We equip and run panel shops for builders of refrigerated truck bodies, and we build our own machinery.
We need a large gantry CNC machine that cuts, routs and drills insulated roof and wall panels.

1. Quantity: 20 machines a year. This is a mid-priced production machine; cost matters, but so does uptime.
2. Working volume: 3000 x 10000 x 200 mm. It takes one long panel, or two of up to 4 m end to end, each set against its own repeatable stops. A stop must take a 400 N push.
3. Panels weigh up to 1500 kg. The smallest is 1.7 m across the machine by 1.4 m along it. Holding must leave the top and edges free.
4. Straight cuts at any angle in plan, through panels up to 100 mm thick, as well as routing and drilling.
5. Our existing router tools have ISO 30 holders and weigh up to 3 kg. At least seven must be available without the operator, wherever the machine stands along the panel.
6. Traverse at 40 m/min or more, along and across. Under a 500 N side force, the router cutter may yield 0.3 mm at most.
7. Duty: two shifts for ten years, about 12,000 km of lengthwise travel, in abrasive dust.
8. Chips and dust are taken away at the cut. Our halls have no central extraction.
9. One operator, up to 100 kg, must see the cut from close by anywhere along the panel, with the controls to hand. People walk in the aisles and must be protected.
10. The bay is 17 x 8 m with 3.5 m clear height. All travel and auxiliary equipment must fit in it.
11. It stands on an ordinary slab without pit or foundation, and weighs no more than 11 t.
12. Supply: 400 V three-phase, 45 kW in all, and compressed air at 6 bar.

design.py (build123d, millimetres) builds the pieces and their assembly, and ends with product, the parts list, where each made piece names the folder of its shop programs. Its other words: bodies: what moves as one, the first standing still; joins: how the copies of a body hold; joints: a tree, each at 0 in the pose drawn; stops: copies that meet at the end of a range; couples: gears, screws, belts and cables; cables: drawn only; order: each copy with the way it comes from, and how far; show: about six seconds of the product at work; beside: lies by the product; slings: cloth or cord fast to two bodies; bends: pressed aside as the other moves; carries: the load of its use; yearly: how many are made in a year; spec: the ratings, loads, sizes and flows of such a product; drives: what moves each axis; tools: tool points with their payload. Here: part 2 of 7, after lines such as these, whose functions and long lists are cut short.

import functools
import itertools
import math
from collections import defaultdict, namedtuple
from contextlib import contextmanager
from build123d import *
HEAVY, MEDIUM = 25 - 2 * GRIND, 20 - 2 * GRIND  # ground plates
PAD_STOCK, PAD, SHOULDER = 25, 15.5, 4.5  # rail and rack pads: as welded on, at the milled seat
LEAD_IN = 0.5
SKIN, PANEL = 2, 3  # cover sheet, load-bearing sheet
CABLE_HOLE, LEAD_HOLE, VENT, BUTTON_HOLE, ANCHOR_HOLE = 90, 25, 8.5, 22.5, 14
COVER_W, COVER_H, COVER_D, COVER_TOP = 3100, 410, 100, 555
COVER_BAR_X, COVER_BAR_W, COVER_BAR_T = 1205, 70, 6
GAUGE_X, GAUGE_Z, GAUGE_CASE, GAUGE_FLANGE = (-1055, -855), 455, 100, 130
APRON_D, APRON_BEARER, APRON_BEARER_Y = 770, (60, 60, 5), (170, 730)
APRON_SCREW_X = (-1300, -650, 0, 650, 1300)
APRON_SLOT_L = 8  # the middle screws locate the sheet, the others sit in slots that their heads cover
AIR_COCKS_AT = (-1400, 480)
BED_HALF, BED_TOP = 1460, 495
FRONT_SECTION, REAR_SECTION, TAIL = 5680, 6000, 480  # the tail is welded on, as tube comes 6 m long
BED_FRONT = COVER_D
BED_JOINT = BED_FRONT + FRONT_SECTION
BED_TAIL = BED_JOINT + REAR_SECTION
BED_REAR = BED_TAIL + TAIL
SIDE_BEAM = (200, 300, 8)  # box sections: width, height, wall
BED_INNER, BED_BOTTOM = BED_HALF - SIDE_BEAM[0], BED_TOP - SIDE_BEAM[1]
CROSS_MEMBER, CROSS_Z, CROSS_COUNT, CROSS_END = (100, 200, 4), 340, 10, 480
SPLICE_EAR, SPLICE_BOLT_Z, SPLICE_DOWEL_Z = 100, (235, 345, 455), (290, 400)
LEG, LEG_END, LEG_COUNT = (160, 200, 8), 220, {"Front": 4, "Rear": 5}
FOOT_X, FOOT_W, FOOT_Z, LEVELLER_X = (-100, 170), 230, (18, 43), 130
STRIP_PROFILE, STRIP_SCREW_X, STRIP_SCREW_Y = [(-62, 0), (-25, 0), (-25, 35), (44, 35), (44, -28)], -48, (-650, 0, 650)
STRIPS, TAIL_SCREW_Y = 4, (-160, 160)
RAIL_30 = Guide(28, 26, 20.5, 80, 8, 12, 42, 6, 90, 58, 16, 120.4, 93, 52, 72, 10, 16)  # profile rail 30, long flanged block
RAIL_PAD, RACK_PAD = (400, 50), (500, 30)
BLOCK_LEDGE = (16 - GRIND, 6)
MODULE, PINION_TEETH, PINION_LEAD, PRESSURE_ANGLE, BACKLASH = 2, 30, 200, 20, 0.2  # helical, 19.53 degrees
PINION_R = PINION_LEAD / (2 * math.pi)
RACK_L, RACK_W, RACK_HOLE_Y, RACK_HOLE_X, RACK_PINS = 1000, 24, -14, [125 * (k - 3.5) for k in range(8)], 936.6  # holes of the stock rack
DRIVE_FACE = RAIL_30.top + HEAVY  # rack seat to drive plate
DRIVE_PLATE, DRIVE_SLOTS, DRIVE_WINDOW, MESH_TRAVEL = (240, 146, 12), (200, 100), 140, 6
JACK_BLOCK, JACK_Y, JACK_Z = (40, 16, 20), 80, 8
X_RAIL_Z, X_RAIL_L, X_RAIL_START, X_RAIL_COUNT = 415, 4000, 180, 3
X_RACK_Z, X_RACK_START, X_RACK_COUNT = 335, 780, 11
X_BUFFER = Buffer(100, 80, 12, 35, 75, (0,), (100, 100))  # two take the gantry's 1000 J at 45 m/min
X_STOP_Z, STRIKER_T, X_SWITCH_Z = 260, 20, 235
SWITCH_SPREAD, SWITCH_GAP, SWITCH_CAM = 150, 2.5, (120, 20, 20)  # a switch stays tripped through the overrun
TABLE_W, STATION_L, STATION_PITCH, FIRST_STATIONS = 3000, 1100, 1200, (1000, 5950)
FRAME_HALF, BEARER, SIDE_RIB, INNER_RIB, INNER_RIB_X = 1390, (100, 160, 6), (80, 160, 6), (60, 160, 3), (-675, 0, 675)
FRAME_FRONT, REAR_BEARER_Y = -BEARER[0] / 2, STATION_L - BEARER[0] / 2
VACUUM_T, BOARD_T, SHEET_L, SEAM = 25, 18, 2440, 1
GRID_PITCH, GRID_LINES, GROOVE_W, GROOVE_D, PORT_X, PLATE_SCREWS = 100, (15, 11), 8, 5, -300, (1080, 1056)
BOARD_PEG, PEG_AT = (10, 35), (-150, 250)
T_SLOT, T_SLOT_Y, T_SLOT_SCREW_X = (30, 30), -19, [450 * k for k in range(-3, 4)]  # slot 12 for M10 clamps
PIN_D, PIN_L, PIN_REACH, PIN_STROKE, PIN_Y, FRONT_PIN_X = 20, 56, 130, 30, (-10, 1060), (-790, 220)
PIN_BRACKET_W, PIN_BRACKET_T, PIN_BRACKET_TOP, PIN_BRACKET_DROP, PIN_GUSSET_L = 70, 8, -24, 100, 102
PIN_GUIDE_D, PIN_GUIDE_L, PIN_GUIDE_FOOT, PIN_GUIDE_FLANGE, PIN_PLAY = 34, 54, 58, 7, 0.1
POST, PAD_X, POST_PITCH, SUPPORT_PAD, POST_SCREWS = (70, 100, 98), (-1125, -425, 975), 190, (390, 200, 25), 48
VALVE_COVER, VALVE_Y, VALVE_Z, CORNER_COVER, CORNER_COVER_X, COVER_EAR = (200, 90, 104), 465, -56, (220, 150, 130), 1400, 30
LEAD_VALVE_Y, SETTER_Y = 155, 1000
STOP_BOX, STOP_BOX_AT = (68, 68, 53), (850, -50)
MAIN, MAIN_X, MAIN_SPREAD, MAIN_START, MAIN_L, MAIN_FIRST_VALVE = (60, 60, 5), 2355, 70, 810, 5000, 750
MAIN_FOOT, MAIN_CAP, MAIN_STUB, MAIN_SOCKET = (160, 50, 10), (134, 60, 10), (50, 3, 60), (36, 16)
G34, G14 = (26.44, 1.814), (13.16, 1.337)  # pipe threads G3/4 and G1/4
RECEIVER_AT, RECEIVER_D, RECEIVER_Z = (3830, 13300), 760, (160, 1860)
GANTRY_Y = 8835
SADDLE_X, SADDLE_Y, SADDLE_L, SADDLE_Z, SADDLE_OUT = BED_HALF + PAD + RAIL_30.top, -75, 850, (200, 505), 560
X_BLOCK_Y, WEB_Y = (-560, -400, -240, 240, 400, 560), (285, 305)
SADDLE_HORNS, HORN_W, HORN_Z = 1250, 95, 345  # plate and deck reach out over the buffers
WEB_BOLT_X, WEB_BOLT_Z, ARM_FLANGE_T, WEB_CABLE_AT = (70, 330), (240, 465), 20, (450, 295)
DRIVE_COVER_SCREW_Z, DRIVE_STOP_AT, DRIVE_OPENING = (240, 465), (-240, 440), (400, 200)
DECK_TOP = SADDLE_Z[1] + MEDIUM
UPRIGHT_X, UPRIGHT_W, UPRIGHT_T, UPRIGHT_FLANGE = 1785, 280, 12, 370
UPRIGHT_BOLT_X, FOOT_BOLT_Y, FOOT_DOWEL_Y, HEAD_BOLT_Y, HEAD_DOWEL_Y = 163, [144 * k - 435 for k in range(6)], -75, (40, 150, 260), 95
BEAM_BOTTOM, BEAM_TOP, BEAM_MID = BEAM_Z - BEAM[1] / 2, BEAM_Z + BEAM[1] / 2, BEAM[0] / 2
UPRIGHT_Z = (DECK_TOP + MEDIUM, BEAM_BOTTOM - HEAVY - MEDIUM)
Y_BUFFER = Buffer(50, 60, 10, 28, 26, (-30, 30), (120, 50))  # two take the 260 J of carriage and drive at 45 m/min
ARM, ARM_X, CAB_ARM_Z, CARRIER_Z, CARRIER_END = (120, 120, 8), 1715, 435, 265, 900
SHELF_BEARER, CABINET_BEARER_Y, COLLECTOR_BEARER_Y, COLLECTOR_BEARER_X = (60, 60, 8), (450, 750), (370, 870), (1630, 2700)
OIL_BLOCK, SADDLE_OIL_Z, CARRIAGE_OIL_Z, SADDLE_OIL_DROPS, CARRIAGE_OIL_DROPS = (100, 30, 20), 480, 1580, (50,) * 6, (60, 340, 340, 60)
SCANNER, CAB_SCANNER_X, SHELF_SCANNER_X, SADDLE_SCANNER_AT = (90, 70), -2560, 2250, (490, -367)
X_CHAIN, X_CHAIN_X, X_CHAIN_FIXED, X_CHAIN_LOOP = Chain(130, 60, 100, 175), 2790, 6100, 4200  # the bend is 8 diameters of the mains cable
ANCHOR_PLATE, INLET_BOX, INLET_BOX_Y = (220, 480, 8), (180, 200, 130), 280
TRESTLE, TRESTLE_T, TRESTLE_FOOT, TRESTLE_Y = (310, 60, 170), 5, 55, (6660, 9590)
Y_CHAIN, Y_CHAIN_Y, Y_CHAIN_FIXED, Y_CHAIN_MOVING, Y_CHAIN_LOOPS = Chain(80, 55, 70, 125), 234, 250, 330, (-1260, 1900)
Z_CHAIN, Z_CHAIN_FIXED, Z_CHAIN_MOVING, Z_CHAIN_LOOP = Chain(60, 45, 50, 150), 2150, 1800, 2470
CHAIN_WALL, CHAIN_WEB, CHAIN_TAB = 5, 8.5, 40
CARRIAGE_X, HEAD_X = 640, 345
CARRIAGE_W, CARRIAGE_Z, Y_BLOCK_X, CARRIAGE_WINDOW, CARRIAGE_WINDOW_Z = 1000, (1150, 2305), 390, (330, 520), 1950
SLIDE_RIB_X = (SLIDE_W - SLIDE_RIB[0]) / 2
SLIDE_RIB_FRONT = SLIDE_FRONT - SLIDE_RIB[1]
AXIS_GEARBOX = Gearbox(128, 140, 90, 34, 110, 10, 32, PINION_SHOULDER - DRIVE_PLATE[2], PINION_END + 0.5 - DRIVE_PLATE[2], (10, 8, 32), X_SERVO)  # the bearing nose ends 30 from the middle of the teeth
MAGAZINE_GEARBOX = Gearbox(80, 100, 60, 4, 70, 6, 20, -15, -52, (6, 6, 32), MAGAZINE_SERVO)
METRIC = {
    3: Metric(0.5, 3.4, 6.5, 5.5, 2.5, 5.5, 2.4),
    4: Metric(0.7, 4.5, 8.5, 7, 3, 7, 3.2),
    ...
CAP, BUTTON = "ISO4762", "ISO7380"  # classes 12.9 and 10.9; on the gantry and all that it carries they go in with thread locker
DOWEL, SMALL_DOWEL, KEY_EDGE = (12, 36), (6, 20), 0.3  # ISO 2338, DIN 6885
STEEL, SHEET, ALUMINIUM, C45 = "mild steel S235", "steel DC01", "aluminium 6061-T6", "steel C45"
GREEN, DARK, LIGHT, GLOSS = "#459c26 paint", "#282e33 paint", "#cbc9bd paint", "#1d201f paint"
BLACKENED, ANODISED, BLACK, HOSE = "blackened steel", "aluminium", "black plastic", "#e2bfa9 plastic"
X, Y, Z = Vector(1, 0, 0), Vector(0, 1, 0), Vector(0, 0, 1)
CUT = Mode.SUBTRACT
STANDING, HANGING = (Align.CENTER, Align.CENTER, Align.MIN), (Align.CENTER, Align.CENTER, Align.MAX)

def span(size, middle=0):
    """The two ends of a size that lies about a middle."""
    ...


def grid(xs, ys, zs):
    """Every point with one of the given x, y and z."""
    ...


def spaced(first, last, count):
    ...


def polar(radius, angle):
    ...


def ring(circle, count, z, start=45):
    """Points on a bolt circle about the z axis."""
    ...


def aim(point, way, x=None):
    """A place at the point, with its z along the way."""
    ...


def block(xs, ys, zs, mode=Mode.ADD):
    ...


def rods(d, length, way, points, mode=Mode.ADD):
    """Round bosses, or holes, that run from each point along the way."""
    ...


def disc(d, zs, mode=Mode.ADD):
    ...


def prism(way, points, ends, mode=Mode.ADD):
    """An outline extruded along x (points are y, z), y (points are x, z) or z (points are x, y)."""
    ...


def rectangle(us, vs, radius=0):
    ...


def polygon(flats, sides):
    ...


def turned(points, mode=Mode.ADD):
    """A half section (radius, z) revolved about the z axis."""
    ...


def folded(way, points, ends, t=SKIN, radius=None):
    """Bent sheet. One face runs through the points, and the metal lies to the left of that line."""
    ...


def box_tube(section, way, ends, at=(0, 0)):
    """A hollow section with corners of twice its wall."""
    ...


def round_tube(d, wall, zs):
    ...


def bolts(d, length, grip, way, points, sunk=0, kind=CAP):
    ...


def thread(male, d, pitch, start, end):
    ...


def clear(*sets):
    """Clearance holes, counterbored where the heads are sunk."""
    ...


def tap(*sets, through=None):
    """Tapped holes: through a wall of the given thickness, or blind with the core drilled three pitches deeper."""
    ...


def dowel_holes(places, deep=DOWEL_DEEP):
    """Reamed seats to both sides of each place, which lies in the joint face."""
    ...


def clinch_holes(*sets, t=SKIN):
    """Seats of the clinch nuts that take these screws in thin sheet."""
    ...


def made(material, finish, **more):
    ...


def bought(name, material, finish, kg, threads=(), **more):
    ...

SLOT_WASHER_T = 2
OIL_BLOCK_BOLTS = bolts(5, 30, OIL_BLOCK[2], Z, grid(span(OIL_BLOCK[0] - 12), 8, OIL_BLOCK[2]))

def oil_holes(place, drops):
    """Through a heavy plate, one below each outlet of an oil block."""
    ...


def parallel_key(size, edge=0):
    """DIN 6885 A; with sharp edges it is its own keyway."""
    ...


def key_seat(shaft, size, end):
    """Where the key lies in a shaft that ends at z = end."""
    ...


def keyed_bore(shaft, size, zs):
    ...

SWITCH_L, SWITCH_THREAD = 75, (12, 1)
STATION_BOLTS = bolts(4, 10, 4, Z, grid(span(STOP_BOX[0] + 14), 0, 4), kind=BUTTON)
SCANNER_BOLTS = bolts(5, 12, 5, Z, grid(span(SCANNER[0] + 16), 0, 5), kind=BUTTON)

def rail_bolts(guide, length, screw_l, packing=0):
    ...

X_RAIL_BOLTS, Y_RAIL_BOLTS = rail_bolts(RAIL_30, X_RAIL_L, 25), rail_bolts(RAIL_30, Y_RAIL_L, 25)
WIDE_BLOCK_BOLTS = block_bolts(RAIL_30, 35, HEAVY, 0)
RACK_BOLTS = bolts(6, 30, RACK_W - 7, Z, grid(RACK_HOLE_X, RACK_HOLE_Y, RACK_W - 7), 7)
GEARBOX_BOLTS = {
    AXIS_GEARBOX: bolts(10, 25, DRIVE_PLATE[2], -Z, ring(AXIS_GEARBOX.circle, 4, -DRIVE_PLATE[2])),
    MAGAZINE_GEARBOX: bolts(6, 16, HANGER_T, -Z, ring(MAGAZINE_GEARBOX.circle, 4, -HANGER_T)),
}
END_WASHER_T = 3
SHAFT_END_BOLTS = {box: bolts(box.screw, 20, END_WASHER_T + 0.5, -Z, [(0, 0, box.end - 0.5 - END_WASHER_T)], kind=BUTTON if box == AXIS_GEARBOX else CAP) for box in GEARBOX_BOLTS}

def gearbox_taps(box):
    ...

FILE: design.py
def gearbox_case(box):
    """Output face on z = 0, motor adapter on top."""
    with BuildPart() as case:
        disc(box.body, (0, box.length - 30))
        prism(Z, rectangle(span(box.motor.frame), span(box.motor.frame), 5), (box.length - 30, box.length))
        disc(box.pilot - 0.04, (-box.nose, 0))
        chamfer(case.edges().sort_by(Axis.Z)[0], LEAD_IN)
        disc(box.shaft + 10.1, (-box.nose, 25), CUT)
        disc(box.body / 2 + 1, (24.9, box.length - 7.9), CUT)
        disc(box.motor.shaft + 14.1, (box.length - 8, box.length), CUT)
        disc(box.motor.pilot, (box.length - 4, box.length), CUT)
        tap(*gearbox_taps(box))
    return case.part


def gearbox_output(box):
    with BuildPart() as carrier:
        disc(box.shaft, (box.end, box.shoulder))
        chamfer(carrier.edges().sort_by(Axis.Z)[0], 0.5)
        disc(box.shaft + 10, (box.shoulder, 25))
        disc(box.body / 2, (25, box.length / 2))
        add(key_seat(box.shaft, box.key, box.end) * parallel_key(box.key), mode=CUT)
        tap(SHAFT_END_BOLTS[box])
    return carrier.part


def gearbox_input(box):
    with BuildPart() as sun:
        disc(box.body / 2, (box.length / 2 + 0.1, box.length - 8))
        disc(box.motor.shaft + 14, (box.length - 8, box.length - 5))
        keyed_bore(box.motor.shaft, box.motor.key, (box.length - box.motor.shaft_l, box.length))
    return sun.part


AXIS_REDUCER = "planetary gearbox 130 frame, 10 to 1, 230 N m, keyed input, shaft 32 in taper roller bearings for 6600 N radial"
MAGAZINE_REDUCER = "planetary gearbox 80 frame, 20 to 1, 110 N m, keyed input, long shaft"


@bought(AXIS_REDUCER, "steel", "#27508f paint", 6.5, [t for b in gearbox_taps(AXIS_GEARBOX) for t in b.threads()])
def make_axis_gearbox():
    return gearbox_case(AXIS_GEARBOX)


@bought(AXIS_REDUCER, "alloy steel", "bright steel", 2.1, SHAFT_END_BOLTS[AXIS_GEARBOX].threads())
def make_axis_gearbox_output():
    return gearbox_output(AXIS_GEARBOX)


@bought(AXIS_REDUCER, "alloy steel", "bright steel", 0.7)
def make_axis_gearbox_input():
    return gearbox_input(AXIS_GEARBOX)


@bought(MAGAZINE_REDUCER, "steel", "#27508f paint", 1.7, [t for b in gearbox_taps(MAGAZINE_GEARBOX) for t in b.threads()])
def make_magazine_gearbox():
    return gearbox_case(MAGAZINE_GEARBOX)


@bought(MAGAZINE_REDUCER, "alloy steel", "bright steel", 0.55, SHAFT_END_BOLTS[MAGAZINE_GEARBOX].threads())
def make_magazine_gearbox_output():
    return gearbox_output(MAGAZINE_GEARBOX)


@bought(MAGAZINE_REDUCER, "alloy steel", "bright steel", 0.3)
def make_magazine_gearbox_input():
    return gearbox_input(MAGAZINE_GEARBOX)


def end_washer(box, d):
    with BuildPart() as washer:
        disc(d, (0, END_WASHER_T))
        disc(METRIC[box.screw].hole, (0, END_WASHER_T), CUT)
    return washer.part


@made(STEEL, BLACKENED)
def make_pinion_washer():
    return end_washer(AXIS_GEARBOX, 45)


@made(STEEL, BLACKENED)
def make_hub_washer():
    return end_washer(MAGAZINE_GEARBOX, 30)


# A rack drive: its plate seats on z = 0, the motor stands above, and the rack lies toward -y.
GEARBOX_SEAT = Pos(0, 0, DRIVE_PLATE[2])
DRIVE_BOLTS = bolts(10, 30, DRIVE_PLATE[2] + SLOT_WASHER_T, Z, grid(span(DRIVE_SLOTS[0]), span(DRIVE_SLOTS[1]), DRIVE_PLATE[2] + SLOT_WASHER_T))
JACK_BOLT = bolts(8, 30, DRIVE_PLATE[1] / 2 + 30 - JACK_Y - JACK_BLOCK[1], Y, [(0, DRIVE_PLATE[1] / 2 + 30, JACK_Z)])


@made(STEEL, BLACKENED)
def make_drive_plate():
    w, h, t = DRIVE_PLATE
    with BuildPart() as plate:
        with BuildSketch():
            RectangleRounded(w, h, 8)
            Circle(AXIS_GEARBOX.pilot / 2, mode=CUT)
            with GridLocations(*DRIVE_SLOTS, 2, 2):  # slots set the mesh
                SlotCenterToCenter(MESH_TRAVEL, METRIC[DRIVE_BOLTS.d].hole, rotation=90, mode=CUT)
        extrude(amount=t)
        clear(GEARBOX_BOLTS[AXIS_GEARBOX].at(GEARBOX_SEAT))
    return plate.part


@made(STEEL, LIGHT)
def make_jack_block():
    w, t, h = JACK_BLOCK
    with BuildPart() as jack:
        block(span(w), (JACK_Y, JACK_Y + t), (0, h))
        tap(JACK_BOLT, through=t)
    return jack.part


def buffer_seats(size):
    return bolts(size.stud, size.stud_l, 0, Z, grid(size.across, size.out, 0))


def stop_block(size):
    """Welded on at y = 0; its buffers stand on z = 0."""
    with BuildPart() as stop:
        block(span(size.block[0]), (0, size.out + size.d / 2), (-size.block[1], 0))
        tap(buffer_seats(size))
    return stop.part


@made(STEEL, DARK)
def make_x_stop():
    return stop_block(X_BUFFER)


@made(STEEL, LIGHT)
def make_y_stop():
    return stop_block(Y_BUFFER)


@made(STEEL, DARK)
def make_switch_flag():
    with BuildPart() as flag:
        Box(*SWITCH_CAM, align=STANDING)
    return flag.part


RAIL_DATUM, RACK_DATUM = -RAIL_30.width / 2, MODULE - RACK_W
PAD_DOWELS = [Pos(x, RACK_HOLE_Y, 0) for x in span(RACK_PINS - RACK_PAD[0])]


def seat_pad(pitch, ys, datum):
    """Welded on with 9.5 to spare, which takes up the tube's bow. The seat on z = 0 and the datum shoulder toward -y are then milled in line."""
    block(span(pitch - 2 * SEAM), ys, (-PAD, SHOULDER))
    block(span(pitch), (datum, ys[1]), (0, SHOULDER), CUT)


@made(STEEL, DARK)
def make_rail_pad():
    pitch, w = RAIL_PAD
    with BuildPart() as pad:
        seat_pad(pitch, span(w), RAIL_DATUM)
        tap(rail_bolts(RAIL_30, pitch, X_RAIL_BOLTS.length), through=PAD)
    return pad.part


@made(STEEL, DARK)
def make_rack_pad():
    """Takes either half of a rack."""
    pitch, w = RACK_PAD
    with BuildPart() as pad:
        seat_pad(pitch, span(w, RACK_HOLE_Y), RACK_DATUM)
        tap(RACK_BOLTS.at(Pos((RACK_L - pitch) / 2, 0, 0)), through=PAD)
        dowel_holes(PAD_DOWELS, PAD)
    return pad.part


def block_ledge(length):
    """Welded to a plate above its row of guide blocks, on whose datum faces it sets the weight down."""
    (w, t), datum = BLOCK_LEDGE, RAIL_30.block_w / 2
    with BuildPart() as ledge:
        block(span(length), (datum, datum + w), (RAIL_30.top - t, RAIL_30.top))
    return ledge.part


@made(STEEL, LIGHT)
def make_saddle_ledge():
    return block_ledge(2 * X_BLOCK_Y[-1] + RAIL_30.steel_l)


@made(STEEL, LIGHT)
def make_carriage_ledge():
    return block_ledge(2 * Y_BLOCK_X + RAIL_30.steel_l)


# ================================================================ energy chains; they lie in the x-z plane, with the loop's middle at the origin and both runs toward +x

BRACKET_SINK = 4
BRACKET_BOLTS = bolts(6, 12, CHAIN_WEB - BRACKET_SINK, Z, grid(CHAIN_TAB / 2 - 5, span(36), CHAIN_WEB - BRACKET_SINK), BRACKET_SINK, BUTTON)
Z_BRACKET_BOLTS = bolts(6, 16, CHAIN_WEB - BRACKET_SINK, Z, grid(span(36), 0, CHAIN_WEB - BRACKET_SINK), BRACKET_SINK, BUTTON)


def chain_ends(place, chain, lower, upper, faces):
    """Seats of the two end brackets; a face is 1 where the bracket lies on the run's upper side, -1 on its lower side."""
    return [place * aim((end, 0, z + face * (chain.height / 2 + CHAIN_WEB)), Z * -face) for end, z, face in zip((lower, upper), (-chain.radius, chain.radius), faces)]


def chain_bracket(chain, screws=BRACKET_BOLTS):
    with BuildPart() as bracket:
        prism(Y, [(-CHAIN_TAB, 0), (CHAIN_TAB, 0), (CHAIN_TAB, CHAIN_WEB), (0, chain.height, 10), (-CHAIN_TAB, chain.height, 10)], span(chain.width + 8))
        block(span(2 * CHAIN_TAB), span(chain.width + 0.2), (CHAIN_WEB, chain.height), CUT)
        clear(screws)
    return bracket.part


def energy_chain(chain, lower, upper, _):
    width, height, pitch, radius = chain
    turns = round(math.pi * radius / pitch)
    links = [Pos(x, z) for end, z in ((lower, -radius), (upper, radius)) for x in range(pitch // 2, int(end) - pitch // 2, pitch)]
    links += [Rot(0, 0, 180 * (k + 0.5) / turns) * Pos(0, radius) for k in range(turns)]

    def band(high):
        with BuildSketch(Plane.XZ) as sketch:
            Circle(radius + high / 2)
            Circle(radius - high / 2, mode=CUT)
            Rectangle(2 * radius, 4 * radius, align=(Align.MIN, Align.CENTER), mode=CUT)
            for end, z in ((lower, -radius), (upper, radius)):
                with Locations((0, z)):
                    Rectangle(end, high, align=(Align.MIN, Align.CENTER))
        return sketch.sketch

    with BuildPart() as carrier:
        extrude(band(height), width / 2, both=True)
        extrude(band(height - 2 * CHAIN_WALL), width / 2 - CHAIN_WALL, both=True, mode=CUT)
        with Locations(Plane.XZ), Locations(*links):
            Box(0.6 * pitch, height + 10, width - 2 * CHAIN_WALL, mode=CUT)  # openings between the cross bars
            Cylinder(height / 5, width, mode=CUT)  # hollow pivots of the links
    return carrier.part


X_CHAIN_AT = aim((X_CHAIN_X, X_CHAIN_LOOP, ANCHOR_PLATE[2] + CHAIN_WEB + X_CHAIN.height / 2 + X_CHAIN.radius), Z, Y)
X_CHAIN_RUNS = (X_CHAIN, X_CHAIN_FIXED - X_CHAIN_LOOP, GANTRY_Y + COLLECTOR_BEARER_Y[0] - X_CHAIN_LOOP, (-1, 1))
Y_CHAIN_Z = BEAM_TOP + CHAIN_WEB + Y_CHAIN.height / 2 + Y_CHAIN.radius
Y_CHAIN_AT = {side: aim((loop, Y_CHAIN_Y, Y_CHAIN_Z), Z, X * -side) for side, loop in zip((-1, 1), Y_CHAIN_LOOPS)}
Y_CHAIN_RUNS = {side: (Y_CHAIN, abs(loop) - Y_CHAIN_FIXED, abs(loop - CARRIAGE_X) - Y_CHAIN_MOVING, (-1, -1)) for side, loop in zip((-1, 1), Y_CHAIN_LOOPS)}
Z_CHAIN_AT = {side: aim((side * SLIDE_RIB_X, (HEAVY + SLIDE_RIB_FRONT) / 2, Z_CHAIN_LOOP), -Y, -Z) for side in (-1, 1)}
Z_CHAIN_RUNS = (Z_CHAIN, Z_CHAIN_LOOP - Z_CHAIN_FIXED, Z_CHAIN_LOOP - Z_CHAIN_MOVING, (1, -1))
X_CHAIN_ENDS = chain_ends(X_CHAIN_AT, *X_CHAIN_RUNS)
Y_CHAIN_ENDS = {side: chain_ends(at, *Y_CHAIN_RUNS[side]) for side, at in Y_CHAIN_AT.items()}
Z_CHAIN_ENDS = {side: chain_ends(at, *Z_CHAIN_RUNS) for side, at in Z_CHAIN_AT.items()}
X_CHAIN_BOLTS = [BRACKET_BOLTS.at(end) for end in X_CHAIN_ENDS]
Y_CHAIN_BOLTS = {side: [BRACKET_BOLTS.at(end) for end in ends] for side, ends in Y_CHAIN_ENDS.items()}
Z_CHAIN_BOLTS = {side: [Z_BRACKET_BOLTS.at(end) for end in ends] for side, ends in Z_CHAIN_ENDS.items()}
X_CARRIER = "steel energy chain 50 x 120 inside, cambered, self-supporting over 6.5 m, cut to length, with end brackets"
Y_CARRIER, Z_CARRIER = (f"energy chain {size} inside, cut to length, with end brackets" for size in ("45 x 70", "35 x 50"))


@bought(X_CARRIER, "steel", BLACKENED, 52)
def make_energy_chain_for_x():
    return energy_chain(*X_CHAIN_RUNS)


@bought(X_CARRIER, "steel", BLACKENED, 0.9)
def make_x_chain_bracket():
    return chain_bracket(X_CHAIN)


@bought(Y_CARRIER, "PA6-GF30", BLACK, 5)
def make_energy_chain_for_y_power():
    return energy_chain(*Y_CHAIN_RUNS[-1])


@bought(Y_CARRIER, "PA6-GF30", BLACK, 4.2)
def make_energy_chain_for_y_signals():
    return energy_chain(*Y_CHAIN_RUNS[1])


@bought(Y_CARRIER, "PA6-GF30", BLACK, 0.11)
def make_y_chain_bracket():
    return chain_bracket(Y_CHAIN)


@bought(Z_CARRIER, "PA6-GF30", BLACK, 1.4)
def make_energy_chain_for_z():
    return energy_chain(*Z_CHAIN_RUNS)


@bought(Z_CARRIER, "PA6-GF30", BLACK, 0.08)
def make_z_chain_bracket():
    return chain_bracket(Z_CHAIN, Z_BRACKET_BOLTS)


# ================================================================ bed

SIDES = (-1, 1)
SECTIONS = {"Front": (BED_FRONT, BED_JOINT), "Rear": (BED_JOINT, BED_TAIL)}


def on_side(side, x, y, z=0):
    """A place on the left (-1) or right (1) side, with its x pointing outward."""
    return aim((side * x, y, z), Z, X * side)


def on_flank(side, y, z, x=Y):
    """A place on the milled pads of a side beam, with its z pointing outward."""
    return aim((side * (BED_HALF + PAD), y, z), X * side, x)


X_RAIL_Y = [X_RAIL_START + (k + 0.5) * X_RAIL_L for k in range(X_RAIL_COUNT)]
X_RACK_Y = [X_RACK_START + (k + 0.5) * RACK_L for k in range(X_RACK_COUNT)]
STRIP_BOLTS = bolts(6, 10, SKIN, Z, grid(STRIP_SCREW_X, STRIP_SCREW_Y, SKIN), kind=BUTTON)
TAIL_STRIP_BOLTS = bolts(6, 10, SKIN, Z, grid(STRIP_SCREW_X, TAIL_SCREW_Y, SKIN), kind=BUTTON)
SPLICE_X = BED_INNER - SPLICE_EAR / 2 - 5 - BED_HALF  # from the beam's outer face
SPLICE_BOLTS = bolts(16, 60, 2 * MEDIUM, -Y, grid(SPLICE_X, -MEDIUM, SPLICE_BOLT_Z))
COVER_BOLTS = bolts(6, 25, MEDIUM, Y, grid(0, MEDIUM, SPLICE_BOLT_Z[::2]))

AIR_SERVICE_SEAT, AIR_SERVICE_W = aim((-SIDE_BEAM[0] / 2, MEDIUM / 2, 400), Y, -X), 190
DUMP_COIL = (70, 75, 40)
AIR_SERVICE_BOLTS = bolts(6, 16, 5, Z, grid(span(100), 45, 5))
AIR_SERVICE = on_side(1, BED_HALF, BED_REAR - MEDIUM / 2) * AIR_SERVICE_SEAT


def strip_places(section_l, middle=0):
    return spaced(*span(section_l - section_l / STRIPS, middle), STRIPS)


def bed_tube(length, screws):
    """Along y; the origin is the middle of its outer top edge."""
    with BuildPart() as beam:
        box_tube(SIDE_BEAM, Y, span(length), (-SIDE_BEAM[0] / 2, -SIDE_BEAM[1] / 2))
        tap(screws, through=SIDE_BEAM[2])
    return beam.part


def side_beam(section_l):
    return bed_tube(section_l - 2 * MEDIUM, STRIP_BOLTS.at(*(Pos(0, y, 0) for y in strip_places(section_l))))


@made(STEEL, DARK)
def make_front_side_beam():
    return side_beam(FRONT_SECTION)


@made(STEEL, DARK)
def make_rear_side_beam():
    return side_beam(REAR_SECTION)


@made(STEEL, DARK)
def make_tail_beam():
    """Drilled for the strip of either side."""
    return bed_tube(TAIL, TAIL_STRIP_BOLTS.at(*(Pos(0, y, 0) for y in span(2 * MEDIUM))))


@made(STEEL, DARK)
def make_cross_member():
    with BuildPart() as member:
        box_tube(CROSS_MEMBER, X, span(2 * BED_INNER))
        rods(VENT, CROSS_MEMBER[2], Z, [(0, 0, -CROSS_MEMBER[1] / 2)], CUT)
    return member.part


def beam_end():
    block((-SIDE_BEAM[0] - SPLICE_EAR, 0), span(MEDIUM), (BED_BOTTOM, BED_TOP))


@made(STEEL, DARK)
def make_splice_plate():
    with BuildPart() as plate:
        beam_end()
        clear(SPLICE_BOLTS)
        rods(DOWEL[0], MEDIUM, Y, grid(SPLICE_X, -MEDIUM / 2, SPLICE_DOWEL_Z), CUT)
    return plate.part


@made(STEEL, DARK)
def make_bed_end_plate():
    with BuildPart() as plate:
        beam_end()
        clear(COVER_BOLTS.at(Pos(COVER_BAR_X - BED_HALF, -MEDIUM / 2, 0)))
        tap(AIR_SERVICE_BOLTS.at(AIR_SERVICE_SEAT), through=MEDIUM)
    return plate.part


@bought("air service unit G1/2 on a wall bracket: lockable venting valve, filter, regulator with gauge and 24 V soft-start dump valve, 6 bar", "aluminium", "aluminium", 1.9)
def make_air_service_unit():
    with BuildPart() as body:
        block(span(120), (-25, 55), (0, 5))
        prism(X, rectangle(span(56), (5, 70), 6), span(AIR_SERVICE_W))
        rods(50, 140, -Y, [(-35, 0, 40)])  # filter bowl
        rods(36, 85, Y, [(-25, 0, 45)])  # regulator knob
        rods(36, 50, Y, [(25, 0, 45)])  # valve knob
        rods(30, DUMP_COIL[1], -Y, [DUMP_COIL])
        rods(24, 80, -Y, [(DUMP_COIL[0], 0, DUMP_COIL[2])])  # silencer
        rods(40, 22, Z, [(-35, 0, 70)])  # gauge
        clear(AIR_SERVICE_BOLTS)
    return body.part


@made(STEEL, DARK)
def make_leg():
    with BuildPart() as leg:
        box_tube(LEG, Z, (FOOT_Z[1], BED_BOTTOM))
        rods(VENT, LEG[2], X, [(-LEG[0] / 2, 0, BED_BOTTOM / 2)], CUT)
    return leg.part


@made(STEEL, DARK)
def make_foot_plate():
    with BuildPart() as plate:
        prism(Z, rectangle(FOOT_X, span(FOOT_W), 10), FOOT_Z)
        rods(24, FOOT_Z[1], Z, [(LEVELLER_X, 0, 0)], CUT)
    return plate.part


@bought("machine levelling mount M24 x 80, steel base 80, 3000 kg", "steel", "zinc steel", 0.8, [thread(True, 24, 3, (0, 0, 10), (0, 0, 76))])
def make_levelling_foot():
    with BuildPart() as foot:
        turned([(0, 0), (40, 0), (40, 6), (12, 10), (12, 76), (0, 76)])
        prism(Z, polygon(17, 6), (76, 90))
    return foot.part


def rail_strip(length, screws=STRIP_BOLTS):
    with BuildPart() as strip:
        folded(Y, STRIP_PROFILE, span(length - SEAM))
        clear(screws)
    return strip.part


@made(SHEET, GREEN)
def make_front_rail_strip():
    return rail_strip(FRONT_SECTION / STRIPS)


@made(SHEET, GREEN)
def make_rear_rail_strip():
    return rail_strip(REAR_SECTION / STRIPS)


@made(SHEET, GREEN)
def make_tail_rail_strip():
    return rail_strip(TAIL, TAIL_STRIP_BOLTS)


GAUGES = [aim((x, 0, GAUGE_Z), -Y) for x in GAUGE_X]
GAUGE_BOLTS = bolts(4, 8, 3, Z, ring(117, 3, 3, 90), kind=BUTTON)
APRON_BOLTS = bolts(5, 10, PANEL, Z, grid(APRON_SCREW_X, 0, COVER_TOP + PANEL), kind=BUTTON)
AIR_COCKS = Pos(*AIR_COCKS_AT, COVER_TOP + PANEL)
AIR_COCK_BOLTS = bolts(5, 35, 30, Z, grid(0, span(200), 30))


@made(SHEET, GREEN)
def make_end_cover():
    (left, right), bottom = span(COVER_W), COVER_TOP - COVER_H
    with BuildPart() as cover:
        folded(X, [(COVER_D, COVER_TOP), (0, COVER_TOP), (0, bottom)], span(COVER_W - 5 * SKIN))
        folded(Z, [(left, COVER_D), (left, 0), (right, 0), (right, COVER_D)], (bottom, COVER_TOP - 2.5 * SKIN))
        rods(GAUGE_CASE + 2, SKIN, Y, grid(GAUGE_X, 0, GAUGE_Z), CUT)
        clinch_holes(GAUGE_BOLTS.at(*GAUGES))
    return cover.part


@made(STEEL, GREEN)
def make_cover_sill():
    with BuildPart() as sill:
        block(span(COVER_W - 8 * SKIN), (SKIN, COVER_D), (0, PANEL))
    return sill.part


@made(STEEL, GREEN)
def make_cover_bar():
    with BuildPart() as bar:
        block(span(COVER_BAR_W), (-COVER_BAR_T, 0), (COVER_TOP - COVER_H + PANEL, COVER_TOP - SKIN))
        tap(COVER_BOLTS, through=COVER_BAR_T)
    return bar.part


GAUGE = "flush panel vacuum gauge 100, -1 to 0 bar, front flange, back entry"


@bought(GAUGE, "stainless steel", "stainless steel", 0.5)
def make_gauge_case():
    r = GAUGE_CASE / 2
    with BuildPart() as case:
        turned([(0, -55), (7, -55), (7, -35), (r, -35), (r, 0), (GAUGE_FLANGE / 2, 0), (GAUGE_FLANGE / 2, 3), (r + 3, 3), (r + 2, 10), (r - 3, 10), (r - 3, 3), (0, 3)])
        disc(3, (3, 8))  # spindle
        clear(GAUGE_BOLTS)
    return case.part


@bought(GAUGE, "aluminium", "white paint", 0.02)
def make_gauge_dial():
    with BuildPart() as dial:
        disc(GAUGE_CASE - 6, (3, 6))
        with BuildSketch(Plane.XY.offset(6)):
            with PolarLocations(39, 11, -45, 270, endpoint=True):
                Rectangle(9, 1.5)
        extrude(amount=-1, mode=CUT)
        disc(5, (3, 6), CUT)
    return dial.part


@bought(GAUGE, "aluminium", "black paint", 0.002)
def make_gauge_hand():
    with BuildPart() as hand:
        prism(Z, [polar(38, -45), polar(4, 45), polar(18, 135), polar(4, 225)], (6, 8))
        disc(11, (6, 8))
        disc(3, (6, 8), CUT)
    return hand.part


@made(STEEL, DARK)
def make_apron_bearer():
    with BuildPart() as bearer:
        box_tube(APRON_BEARER, X, span(2 * FRAME_HALF), (0, COVER_TOP - APRON_BEARER[1] / 2))
        tap(APRON_BOLTS, through=APRON_BEARER[2])
    return bearer.part


@made(SHEET, GLOSS)
def make_apron():
    with BuildPart() as apron:
        prism(Z, rectangle(span(COVER_W - 5 * SKIN), (2 * SKIN, APRON_D), 3), (COVER_TOP, COVER_TOP + PANEL))
        clear(APRON_BOLTS.at(*(Pos(0, y, 0) for y in APRON_BEARER_Y)))
        with BuildSketch(Plane.XY.offset(COVER_TOP)):
            with Locations(*((x, y) for x in APRON_SCREW_X if x for y in APRON_BEARER_Y)):
                SlotOverall(APRON_SLOT_L, METRIC[APRON_BOLTS.d].hole)
        extrude(amount=PANEL, mode=CUT)
        clinch_holes(AIR_COCK_BOLTS.at(AIR_COCKS), t=PANEL)
    return apron.part


AIR_MANIFOLD = "air distributor block with two ball cocks G1/4"


@bought(AIR_MANIFOLD, "aluminium", "aluminium", 0.9)
def make_air_distributor():
    with BuildPart() as body:
        block(span(50), span(230), (0, 30))
        rods(26, 28, Z, grid(0, span(120), 30))
        rods(8, 8, Z, grid(0, span(120), 58))
        clear(AIR_COCK_BOLTS)
    return body.part


@bought(AIR_MANIFOLD, "PA6", "red plastic", 0.01)
def make_air_cock_handle():
    with BuildPart() as handle:
        disc(22, (58, 68))
        prism(Z, rectangle(span(56), span(10), 4), (62, 76))
        disc(8, (58, 66), CUT)
    return handle.part


# ================================================================ table; a station's origin is the middle of its front edge, on top of its frame

PLATES = [aim((side * TABLE_W / 4, STATION_L / 2, 0), Z, X * side) for side in SIDES]
PLATE_BOLTS = bolts(6, 25, VACUUM_T - 8, Z, grid(span(PLATE_SCREWS[0]), span(PLATE_SCREWS[1]), VACUUM_T - 8), 8)
T_SLOT_BOLTS = bolts(6, 16, 9, Z, grid(T_SLOT_SCREW_X, 0, 9))
SIDE_PINS = [aim((-FRAME_HALF, y, 0), Z, -X) for y in PIN_Y]
FRONT_PINS = [aim((x, FRAME_FRONT, 0), Z, -Y) for x in FRONT_PIN_X]
PEGS = [plate * Pos(*PEG_AT, 0) for plate in PLATES]
PIN_BRACKET_BOLTS = bolts(8, 16, PIN_BRACKET_T, X, grid(PIN_BRACKET_T, span(42), (13 - PIN_BRACKET_DROP, 38 - PIN_BRACKET_DROP)))
PIN_CYLINDER = Pos(PIN_REACH, 0, PIN_BRACKET_TOP - PIN_BRACKET_T)
PIN_GUIDE = Pos(0, 0, PIN_BRACKET_T)
PIN_CYLINDER_BOLTS = bolts(6, 25, PIN_BRACKET_T + PIN_GUIDE_FLANGE, Z, grid(span(32.5), span(32.5), PIN_BRACKET_T + PIN_GUIDE_FLANGE))  # ISO 21287, bore 32
SETTER_BRACKET, SETTER_H = Pos(FRAME_HALF, SETTER_Y, 0), 66  # beside the widest panel
BED_STOPS = {side: aim((side * FRAME_HALF, *STOP_BOX_AT), X * side, Y * side) for side in SIDES}
SETTER_BOLTS = bolts(6, 16, PIN_BRACKET_T, -Z, grid(span(32.5), span(32.5), -PIN_BRACKET_T))
POST_TOP = VACUUM_T + BOARD_T - SUPPORT_PAD[2]
PAD_PLACES = [Pos(x, FRAME_FRONT - POST[1] / 2, POST_TOP) for x in PAD_X]
PAD_POSTS = [Pos(x, 0, 0) for x in span(POST_PITCH)]
POST_PLACES = [pad * post for pad in PAD_PLACES for post in PAD_POSTS]
POST_BOLTS = bolts(6, 110, POST[1], -Y, grid(0, -POST[1] / 2, (-45, -80)))
PAD_BOLTS = bolts(6, 20, 7, Z, grid(span(POST_SCREWS), 0, 7), SUPPORT_PAD[2] - 7)
SIDE_VALVES = [aim((-FRAME_HALF, y, VALVE_Z), Z, -Y) for y in (LEAD_VALVE_Y, VALVE_Y)]
CORNER_COVER_AT = Pos(CORNER_COVER_X, FRAME_FRONT, POST_TOP + 13 - CORNER_COVER[2] / 2)
VALVE_BOLTS = bolts(4, 30, 22, -Y, grid(span(36, -20), -22, 0))
VALVE_COVER_BOLTS = bolts(5, 8, SKIN, -Y, grid(span(VALVE_COVER[0] + 2 * COVER_EAR - 24), -SKIN, 0), kind=BUTTON)
CORNER_PLATE_T = 6
CORNER_BOLTS = bolts(6, 12, CORNER_PLATE_T, -Y, grid(-CORNER_COVER[0] / 2 - 10, -CORNER_PLATE_T, (-45, 5)), kind=BUTTON)


def bearer(y, *screws):
    with BuildPart() as tube:
        box_tube(BEARER, X, span(2 * (FRAME_HALF - SIDE_RIB[0])), (y, -BEARER[1] / 2))
        rods(VENT, BEARER[2], Z, [(0, y, -BEARER[1])], CUT)
        tap(PLATE_BOLTS.at(*PLATES), *screws, through=BEARER[2])
    return tube.part


@made(STEEL, DARK)
def make_lead_bearer():
    return bearer(0, T_SLOT_BOLTS.at(Pos(0, T_SLOT_Y, 0)), PIN_BRACKET_BOLTS.at(*FRONT_PINS), POST_BOLTS.at(*POST_PLACES), CORNER_BOLTS.at(CORNER_COVER_AT))


@made(STEEL, DARK)
def make_front_bearer():
    return bearer(0, T_SLOT_BOLTS.at(Pos(0, T_SLOT_Y, 0)))


@made(STEEL, DARK)
def make_rear_bearer():
    return bearer(REAR_BEARER_Y)


def side_rib(side, *screws):
    with BuildPart() as tube:
        box_tube(SIDE_RIB, Y, (FRAME_FRONT, STATION_L), (side * (FRAME_HALF - SIDE_RIB[0] / 2), -SIDE_RIB[1] / 2))
        tap(T_SLOT_BOLTS.at(Pos(0, T_SLOT_Y, 0)), *screws, through=SIDE_RIB[2])
    return tube.part


@made(STEEL, DARK)
def make_lead_rib():
    return side_rib(-1, PIN_BRACKET_BOLTS.at(*SIDE_PINS), VALVE_BOLTS.at(*SIDE_VALVES), VALVE_COVER_BOLTS.at(*SIDE_VALVES), STATION_BOLTS.at(BED_STOPS[-1]))


LEFT_RIB_BOLTS = PIN_BRACKET_BOLTS.at(SIDE_PINS[1]), VALVE_BOLTS.at(SIDE_VALVES[1]), VALVE_COVER_BOLTS.at(SIDE_VALVES[1])


@made(STEEL, DARK)
def make_left_rib():
    return side_rib(-1, *LEFT_RIB_BOLTS)


@made(STEEL, DARK)
def make_last_left_rib():
    return side_rib(-1, *LEFT_RIB_BOLTS, STATION_BOLTS.at(BED_STOPS[-1]))


@made(STEEL, DARK)
def make_right_rib():
    return side_rib(1)


@made(STEEL, DARK)
def make_right_lead_rib():
    return side_rib(1, STATION_BOLTS.at(BED_STOPS[1]))


@made(STEEL, DARK)
def make_last_right_rib():
    return side_rib(1, STATION_BOLTS.at(BED_STOPS[1]), PIN_BRACKET_BOLTS.at(SETTER_BRACKET))


@made(STEEL, DARK)
def make_inner_rib():
    with BuildPart() as tube:
        box_tube(INNER_RIB, Y, (BEARER[0] / 2, STATION_L - BEARER[0]), (0, -INNER_RIB[1] / 2))
        rods(VENT, INNER_RIB[2], Z, [(0, STATION_L / 2, -INNER_RIB[1])], CUT)
    return tube.part

@made("phenolic laminate", "#2b2622 plastic")
def make_vacuum_plate():
    columns, rows = GRID_LINES
    with BuildPart() as plate:
        block(span(TABLE_W / 2 - 2 * SEAM), span(STATION_L), (0, VACUUM_T))
        with BuildSketch(Plane.XY.offset(VACUUM_T)):
            RectangleRounded((columns - 1) * GRID_PITCH + GROOVE_W, (rows - 1) * GRID_PITCH + GROOVE_W, GROOVE_W / 2)
            with GridLocations(GRID_PITCH, GRID_PITCH, columns - 1, rows - 1):
                Rectangle(GRID_PITCH - GROOVE_W, GRID_PITCH - GROOVE_W, mode=CUT)
        extrude(amount=-GROOVE_D, mode=CUT)
        rods(G34[0], VACUUM_T, Z, [(PORT_X, 0, 0)], CUT)
        rods(BOARD_PEG[0] + 0.1, VACUUM_T, Z, [(*PEG_AT, 0)], CUT)
        clear(PLATE_BOLTS)
    return plate.part


@bought("hose tail G3/4 x 25, brass", "brass", "brass", 0.09, [thread(True, *G34, (0, 0, 0), (0, 0, 14))])
def make_hose_tail():
    with BuildPart() as tail:
        disc(G34[0], (0, 14))
        prism(Z, polygon(32, 6), (-8, 0))
        disc(25, (-45, -8))
        disc(19, (-45, 14), CUT)
    return tail.part


@bought("fluted beech dowel 10 x 35", "beech", "beech", 0.002)
def make_board_peg():
    with BuildPart() as peg:
        disc(BOARD_PEG[0], (0, BOARD_PEG[1]))
        chamfer(peg.edges().filter_by(GeomType.CIRCLE), 1)
    return peg.part


@made("MDF", "#dba67e wood")
def make_wide_board():
    with BuildPart() as board:
        block((0, SHEET_L), (0, STATION_L), (0, BOARD_T))
        rods(BOARD_PEG[0] + 1, BOARD_PEG[1] - VACUUM_T + 1, Z, [peg.position + X * TABLE_W / 2 for peg in PEGS], CUT)
    return board.part


@made("MDF", "#dba67e wood")
def make_narrow_board():
    with BuildPart() as board:
        block((0, TABLE_W - SHEET_L), (0, STATION_L), (0, BOARD_T))
    return board.part


T_SLOT_HALF = [(T_SLOT[0] / 2, 0), (T_SLOT[0] / 2, T_SLOT[1]), (6, T_SLOT[1]), (6, 24), (10, 24), (10, 15), (5.5, 15), (5.5, 9)]
T_SLOT_SECTION = T_SLOT_HALF + [(-y, z) for y, z in T_SLOT_HALF[::-1]]


@made("aluminium 6063-T6", "black anodised aluminium")
def make_t_slot_strip():
    with BuildPart() as strip:
        prism(X, T_SLOT_SECTION, span(TABLE_W))
        clear(T_SLOT_BOLTS)
    return strip.part


@made(STEEL, DARK)
def make_pin_bracket():
    with BuildPart() as bracket:
        folded(Y, [(PIN_REACH + PIN_GUIDE_FOOT / 2 + 1, PIN_BRACKET_TOP), (0, PIN_BRACKET_TOP), (0, -PIN_BRACKET_DROP)], span(PIN_BRACKET_W), PIN_BRACKET_T, 1.5 * PIN_BRACKET_T)
        rods(PIN_D + 2, PIN_BRACKET_T, Z, [PIN_CYLINDER.position], CUT)
        clear(PIN_BRACKET_BOLTS, PIN_CYLINDER_BOLTS.at(PIN_CYLINDER))
    return bracket.part


@made(STEEL, DARK)
def make_pin_gusset():
    """Keeps the datum where it is when a panel is slid against the pin."""
    t, top, low = PIN_BRACKET_T, PIN_BRACKET_TOP - PIN_BRACKET_T, -PIN_BRACKET_DROP
    with BuildPart() as gusset:
        prism(Y, [(t, low), (2 * t, low), (PIN_GUSSET_L, top - 2 * t), (PIN_GUSSET_L, top), (3 * t, top), (t, top - 2 * t)], span(t))
    return gusset.part


PIN_LIFTER = "short-stroke air cylinder ISO 21287, bore 32, stroke 30, 483 N at 6 bar"


@bought(PIN_LIFTER, "aluminium", "black anodised aluminium", 0.32, PIN_CYLINDER_BOLTS.threads())
def make_pin_cylinder():
    with BuildPart() as body:
        prism(Z, rectangle(span(47), span(47), 5), (-44 - PIN_STROKE, 0))
        disc(32, (-30 - PIN_STROKE, -20), CUT)
        disc(12.1, (-20, 0), CUT)
        tap(PIN_CYLINDER_BOLTS)
    return body.part


@bought(PIN_LIFTER, "stainless steel", "stainless steel", 0.07, [thread(False, 8, 1.25, (0, 0, 7), (0, 0, -7))])
def make_pin_piston():
    with BuildPart() as piston:
        disc(31.9, (-30 - PIN_STROKE, -20 - PIN_STROKE))
        disc(12, (-20 - PIN_STROKE, 7))
        disc(8, (-7, 7), CUT)
    return piston.part


@bought("tool length touch pad, carbide face 20, 24 V NC contact", "stainless steel", "stainless steel", 0.45, SETTER_BOLTS.threads(12))
def make_tool_setter():
    with BuildPart() as setter:
        prism(Z, rectangle(span(47), span(47), 5), (0, 12))
        turned([(0, 12), (18, 12), (18, 54, 2), (7, 54), (7, 60), (10, 60), (10, SETTER_H), (0, SETTER_H)])
        tap(SETTER_BOLTS, through=12)
    return setter.part


PIN_R = (PIN_D - PIN_PLAY) / 2
PIN_SECTION = [(0, -12), (3, -12), (4, -11), (4, -3), (3, -3), (3, 0), (PIN_R, 0), (PIN_R, PIN_L - 2), (PIN_R - 2, PIN_L), (0, PIN_L)]
GUIDE_SECTION = [(PIN_D / 2, 0), (PIN_GUIDE_FOOT / 2, 0), (PIN_GUIDE_FOOT / 2, PIN_GUIDE_FLANGE), (PIN_GUIDE_D / 2, PIN_GUIDE_FLANGE), (PIN_GUIDE_D / 2, PIN_GUIDE_L - 1),
                 (PIN_GUIDE_D / 2 - 1, PIN_GUIDE_L), (PIN_D / 2 + LEAD_IN, PIN_GUIDE_L), (PIN_D / 2, PIN_GUIDE_L - LEAD_IN)]


@made(ALUMINIUM, "black anodised aluminium")
def make_pin_guide():
    """Takes the push of the panel, which the cylinder's rod would not bear."""
    with BuildPart() as guide:
        turned(GUIDE_SECTION)
        clear(PIN_CYLINDER_BOLTS.seen_from(PIN_GUIDE))
    return guide.part


@made("stainless steel 303", "stainless steel", threads=[thread(True, 8, 1.25, (0, 0, -3), (0, 0, -12))])
def make_locating_pin():
    with BuildPart() as pin:
        turned(PIN_SECTION)
    return pin.part


@made(ALUMINIUM, ANODISED)
def make_support_post():
    with BuildPart() as post:
        Box(*POST, align=HANGING)
        clear(POST_BOLTS)
        tap(PAD_BOLTS)
    return post.part


@made("acetal (POM)", "#e9d3b8 plastic")
def make_support_pad():
    w, d, t = SUPPORT_PAD
    with BuildPart() as pad:
        prism(Z, rectangle(span(w), (60 - d, 60), 6), (0, t))  # a tool that crosses it cuts it as it does the board
        clear(PAD_BOLTS.at(*PAD_POSTS))
    return pad.part


@bought("5/2 air valve G1/4 with coil 24 V 3 W and push-in fittings", "aluminium", "aluminium", 0.22)
def make_air_valve():
    with BuildPart() as valve:
        block((-60, 20), (-22, 0), span(35))
        block((20, 58), (-22, -1), (-14, 30))
        clear(VALVE_BOLTS)
    return valve.part


def fitting_cover(size, back, ear=0):
    """A box that is open below and toward the frame."""
    (left, right), d, (bottom, top) = span(size[0]), size[1], span(size[2])
    walls = [(left, back), (left, -d), (right, -d), (right, back)]
    folded(Z, [(left - ear, back), *walls, (right + ear, back)] if ear else walls, (bottom, top - 2.5 * SKIN))
    folded(X, [(back, top), (-d, top), (-d, bottom)], span(size[0] - 5 * SKIN))


@made(SHEET, GREEN)
def make_valve_cover():
    with BuildPart() as cover:
        fitting_cover(VALVE_COVER, -SKIN, COVER_EAR)
        clear(VALVE_COVER_BOLTS)
    return cover.part


@made(SHEET, GREEN)
def make_corner_cover():
    with BuildPart() as cover:
        fitting_cover(CORNER_COVER, -CORNER_PLATE_T)
    return cover.part


@made(STEEL, GREEN)
def make_corner_plate():
    left, right = span(CORNER_COVER[0])
    with BuildPart() as plate:
        prism(Y, rectangle((left - COVER_EAR, right), span(CORNER_COVER[2]), 3), (-CORNER_PLATE_T, 0))
        clear(CORNER_BOLTS)
    return plate.part


# ================================================================ on the floor: vacuum mains, receiver, chain anchor and trestles

MAIN_PORTS = [Pos(0, MAIN_FIRST_VALVE + k * STATION_PITCH - MAIN_L / 2, MAIN[1] / 2) for k in range(4)]
VALVE_OUTLET = (-75, 0, 40)


@made(STEEL, "#26221f paint")
def make_vacuum_main():
    with BuildPart() as main:
        box_tube(MAIN, Y, span(MAIN_L))
        rods(LEAD_HOLE, MAIN[2], -Z, [port.position for port in MAIN_PORTS], CUT)
    return main.part


@made(STEEL, "#26221f paint")
def make_main_socket():
    with BuildPart() as socket:
        disc(MAIN_SOCKET[0], (0, MAIN_SOCKET[1]))
        disc(G34[0], (0, MAIN_SOCKET[1]), CUT)
    return socket.part


@made(STEEL, "#26221f paint")
def make_main_foot():
    with BuildPart() as foot:
        Box(*MAIN_FOOT, align=STANDING)
    return foot.part


def main_cap(port):
    w, h, t = MAIN_CAP
    with BuildPart() as cap:
        prism(Z, rectangle(span(w), span(h), 8), (0, t))
        rods(port, t, Z, grid(span(MAIN_SPREAD), 0, 0), CUT)
    return cap.part


@made(STEEL, "#26221f paint")
def make_main_front_cap():
    return main_cap(G14[0])


@made(STEEL, "#26221f paint")
def make_main_rear_cap():
    return main_cap(MAIN_STUB[0] - 2 * MAIN_STUB[1])


@made(STEEL, "#26221f paint")
def make_main_stub():
    with BuildPart() as stub:
        round_tube(*MAIN_STUB[:2], (0, MAIN_STUB[2]))
    return stub.part


@bought("straight tube connector G1/4 for tube 8", "brass", "nickel", 0.02, [thread(True, *G14, (0, 0, 0), (0, 0, -8))])
def make_gauge_connector():
    with BuildPart() as fitting:
        disc(G14[0], (-8, 0))
        prism(Z, polygon(17, 6), (0, 18))
        disc(8, (-8, 18), CUT)
    return fitting.part


ZONE_VALVE = "angle ball valve G3/4 with hose tail 25 and wing handle"


@bought(ZONE_VALVE, "brass", "brass", 0.4, [thread(True, *G34, (0, 0, 0), (0, 0, -14))])
def make_zone_valve():
    with BuildPart() as valve:
        disc(G34[0], (-14, 0))
        prism(Z, polygon(32, 6), (0, 12))
        turned([(0, 12), (15, 12), (20, 22), (20, 60, 6), (7, 60), (7, 68), (0, 68)])
        rods(25, -VALVE_OUTLET[0], X, [VALVE_OUTLET])
        disc(20, (-14, VALVE_OUTLET[2] + 12), CUT)
        rods(18, -VALVE_OUTLET[0], X, [VALVE_OUTLET], CUT)
    return valve.part


@bought(ZONE_VALVE, "aluminium", "black paint", 0.02)
def make_zone_valve_handle():
    with BuildPart() as handle:
        disc(20, (68, 76))
        prism(Z, rectangle(span(60), span(10), 4), (70, 84))
    return handle.part


VACUUM_SET = "vacuum station: receiver 700 l and water-ring pump 400 V 11 kW with protected starter on one skid"
RECEIVER_PORTS = grid(span(200), -RECEIVER_D / 2 - 60, 1600)
PUMP_X, STARTER_BOX = -720, ((100, 300), (350, 520))


@bought(VACUUM_SET, "steel", "#124a3c paint", 230)
def make_vacuum_receiver():
    r, (low, high) = RECEIVER_D / 2, RECEIVER_Z
    with BuildPart() as tank:
        turned([(0, low), (r / 2, low + 20), (r, low + 100, 50), (r, high - 100, 50), (r / 2, high - 20), (0, high)])
        rods(50, 120, Y, RECEIVER_PORTS)
        rods(70, low + 120, Z, ring(1.5 * r, 3, 40, 90))
        block((PUMP_X - 220, r), span(RECEIVER_D), (0, 40))
    return tank.part


@bought(VACUUM_SET, "cast iron", "#124a3c paint", 150)
def make_vacuum_pump():
    with BuildPart() as pump:
        block(span(260, PUMP_X), (-300, 300), (40, 120))
        rods(340, 240, Y, [(PUMP_X, -370, 230)])
        rods(280, 500, Y, [(PUMP_X, -130, 230)])
        block(span(160, PUMP_X), *STARTER_BOX)
        rods(76, 260, Z, [(PUMP_X, -250, 300)])
        block((PUMP_X - 45, -RECEIVER_D / 2), (-295, 45), (520, 600))
    return pump.part


INLET_BOX_AT = Pos(X_CHAIN_X, X_CHAIN_FIXED + INLET_BOX_Y, ANCHOR_PLATE[2])
INLET_BOX_BOLTS = bolts(6, 10, 4, Z, grid(span(INLET_BOX[0] + 20), span(INLET_BOX[1] - 40), 4), kind=BUTTON)
ANCHOR_AT = Pos(X_CHAIN_X, X_CHAIN_FIXED + 150, 0)


@made(STEEL, DARK)
def make_chain_anchor():
    w, length, t = ANCHOR_PLATE
    with BuildPart() as plate:
        prism(Z, rectangle(span(w), span(length), 8), (0, t))
        rods(ANCHOR_HOLE, t, Z, grid(span(w - 40), (-200, -20), 0), CUT)
        tap(X_CHAIN_BOLTS[0].seen_from(ANCHOR_AT), INLET_BOX_BOLTS.at(INLET_BOX_AT).seen_from(ANCHOR_AT), through=t)
    return plate.part


@bought("inlet terminal box 400 V 63 A, IP65, with glands, earth stud and air coupling", "steel", DARK, 3.5)
def make_inlet_box():
    w, length, h = INLET_BOX
    with BuildPart() as box:
        prism(Z, rectangle(span(w), span(length), 8), (0, h))
        block(span(w + 36), span(length - 20), (0, 4))
        clear(INLET_BOX_BOLTS)
    return box.part


@made(STEEL, "#26221f paint")
def make_chain_trestle():
    (left, right), h = span(TRESTLE[0] - 2 * TRESTLE_T), TRESTLE[2] - TRESTLE_T
    with BuildPart() as trestle:
        folded(Y, [(left - TRESTLE_FOOT, 0), (left, 0), (left, h), (right, h), (right, 0), (right + TRESTLE_FOOT, 0)], span(TRESTLE[1]), TRESTLE_T)
        rods(ANCHOR_HOLE, TRESTLE_T, Z, grid(span(2 * (right + TRESTLE_FOOT - 18)), 0, 0), CUT)
    return trestle.part


# ================================================================ saddles; x points outward from the tops of the guide blocks

GANTRY = Pos(0, GANTRY_Y, 0)
SADDLES = {side: on_side(side, SADDLE_X, SADDLE_Y) for side in SIDES}
UPRIGHTS = {side: Pos(side * UPRIGHT_X, 0, 0) for side in SIDES}
X_BLOCKS = [aim((-RAIL_30.top, y, X_RAIL_Z), X) for y in X_BLOCK_Y]
X_DRIVE = aim((HEAVY, 0, X_RACK_Z - PINION_R), X, -Y)
X_SWITCHES = [aim((HEAVY, y, X_SWITCH_Z), X) for y in span(2 * SWITCH_SPREAD)]
SWITCH_REACH = PAD + DRIVE_FACE - SWITCH_CAM[2] - SWITCH_GAP
WEB_T, WEB_END, ARM_OUT = WEB_Y[1] - WEB_Y[0], SADDLE_OUT - SKIN, ARM_X - SADDLE_X
ARM_BOLTS = bolts(16, 40, ARM_FLANGE_T, Y, grid(WEB_BOLT_X, ARM_FLANGE_T, WEB_BOLT_Z))
DRIVE_COVER_BOLTS = bolts(6, 12, SKIN, X, grid(SADDLE_OUT, 0, DRIVE_COVER_SCREW_Z), kind=BUTTON)
DRIVE_COVER_SEATS = [Pos(0, y, 0) for y in span(sum(WEB_Y))]
FOOT_BOLTS = bolts(16, 35, MEDIUM, Z, grid(span(2 * UPRIGHT_BOLT_X), FOOT_BOLT_Y, UPRIGHT_Z[0]))
FOOT_DOWELS = grid(span(2 * UPRIGHT_BOLT_X), FOOT_DOWEL_Y, DECK_TOP - DOWEL[1] / 2)
HEAD_BOLTS = bolts(16, 40, MEDIUM, -Z, grid(span(2 * UPRIGHT_BOLT_X), HEAD_BOLT_Y, UPRIGHT_Z[1]))
SADDLE_SCANNER = aim((*SADDLE_SCANNER_AT, SADDLE_Z[1]), -Z, -Y)
HEAD_DOWELS = grid(span(2 * UPRIGHT_BOLT_X), HEAD_DOWEL_Y, UPRIGHT_Z[1])
SADDLE_OIL_BLOCK = aim((HEAVY, 0, SADDLE_OIL_Z), X)
STRIKERS = [Pos(X_BUFFER.out - PAD - RAIL_30.top, y, X_STOP_Z) for y in span(SADDLE_L + STRIKER_T)]


def switch_holes(places):
    """M12 x 1, through a heavy plate."""
    with Locations(*places):
        Cylinder(SWITCH_THREAD[0] / 2, HEAVY, align=HANGING, mode=CUT)


def switch_threads(places):
    return [thread(False, *SWITCH_THREAD, place.position, (place * Pos(0, 0, -HEAVY)).position) for place in places]


@made(STEEL, LIGHT, threads=switch_threads(X_SWITCHES))
def make_saddle_plate():
    with BuildPart() as plate:
        half = [(SADDLE_L / 2, SADDLE_Z[0]), (SADDLE_L / 2, HORN_Z, 20), (SADDLE_HORNS / 2, HORN_Z, 10), (SADDLE_HORNS / 2, SADDLE_Z[1])]
        prism(X, half + [(-y, *rest) for y, *rest in half[::-1]], (0, HEAVY))
        rods(DRIVE_WINDOW, HEAVY, -X, [X_DRIVE.position], CUT)
        clear(WIDE_BLOCK_BOLTS.at(*X_BLOCKS))
        tap(DRIVE_BOLTS.at(X_DRIVE), through=HEAVY)
        switch_holes(X_SWITCHES)
        oil_holes(SADDLE_OIL_BLOCK, SADDLE_OIL_DROPS)
        tap(OIL_BLOCK_BOLTS.at(SADDLE_OIL_BLOCK))
    return plate.part


@made(STEEL, LIGHT)
def make_buffer_striker():
    with BuildPart() as striker:
        Box(X_BUFFER.d, STRIKER_T, X_BUFFER.d)
    return striker.part


@made(STEEL, LIGHT)
def make_saddle_deck():
    upright = SADDLES[1].inverse() * UPRIGHTS[1]
    with BuildPart() as deck:
        half = [(SADDLE_OUT, SADDLE_L / 2, 5), (HORN_W, SADDLE_L / 2, 20), (HORN_W, SADDLE_HORNS / 2, 20), (0, SADDLE_HORNS / 2, 5)]
        prism(Z, half + [(x, -y, radius) for x, y, radius in half[::-1]], (SADDLE_Z[1], DECK_TOP))
        rods(CABLE_HOLE, MEDIUM, Z, grid(UPRIGHT_X - SADDLE_X, span(2 * (BEAM_MID - SADDLE_Y)), SADDLE_Z[1]), CUT)
        rods(DOWEL[0], MEDIUM, Z, [(upright * Pos(x, y, SADDLE_Z[1])).position for x, y, _ in FOOT_DOWELS], CUT)
        tap(FOOT_BOLTS.at(upright), SCANNER_BOLTS.at(SADDLE_SCANNER), through=MEDIUM)
    return deck.part
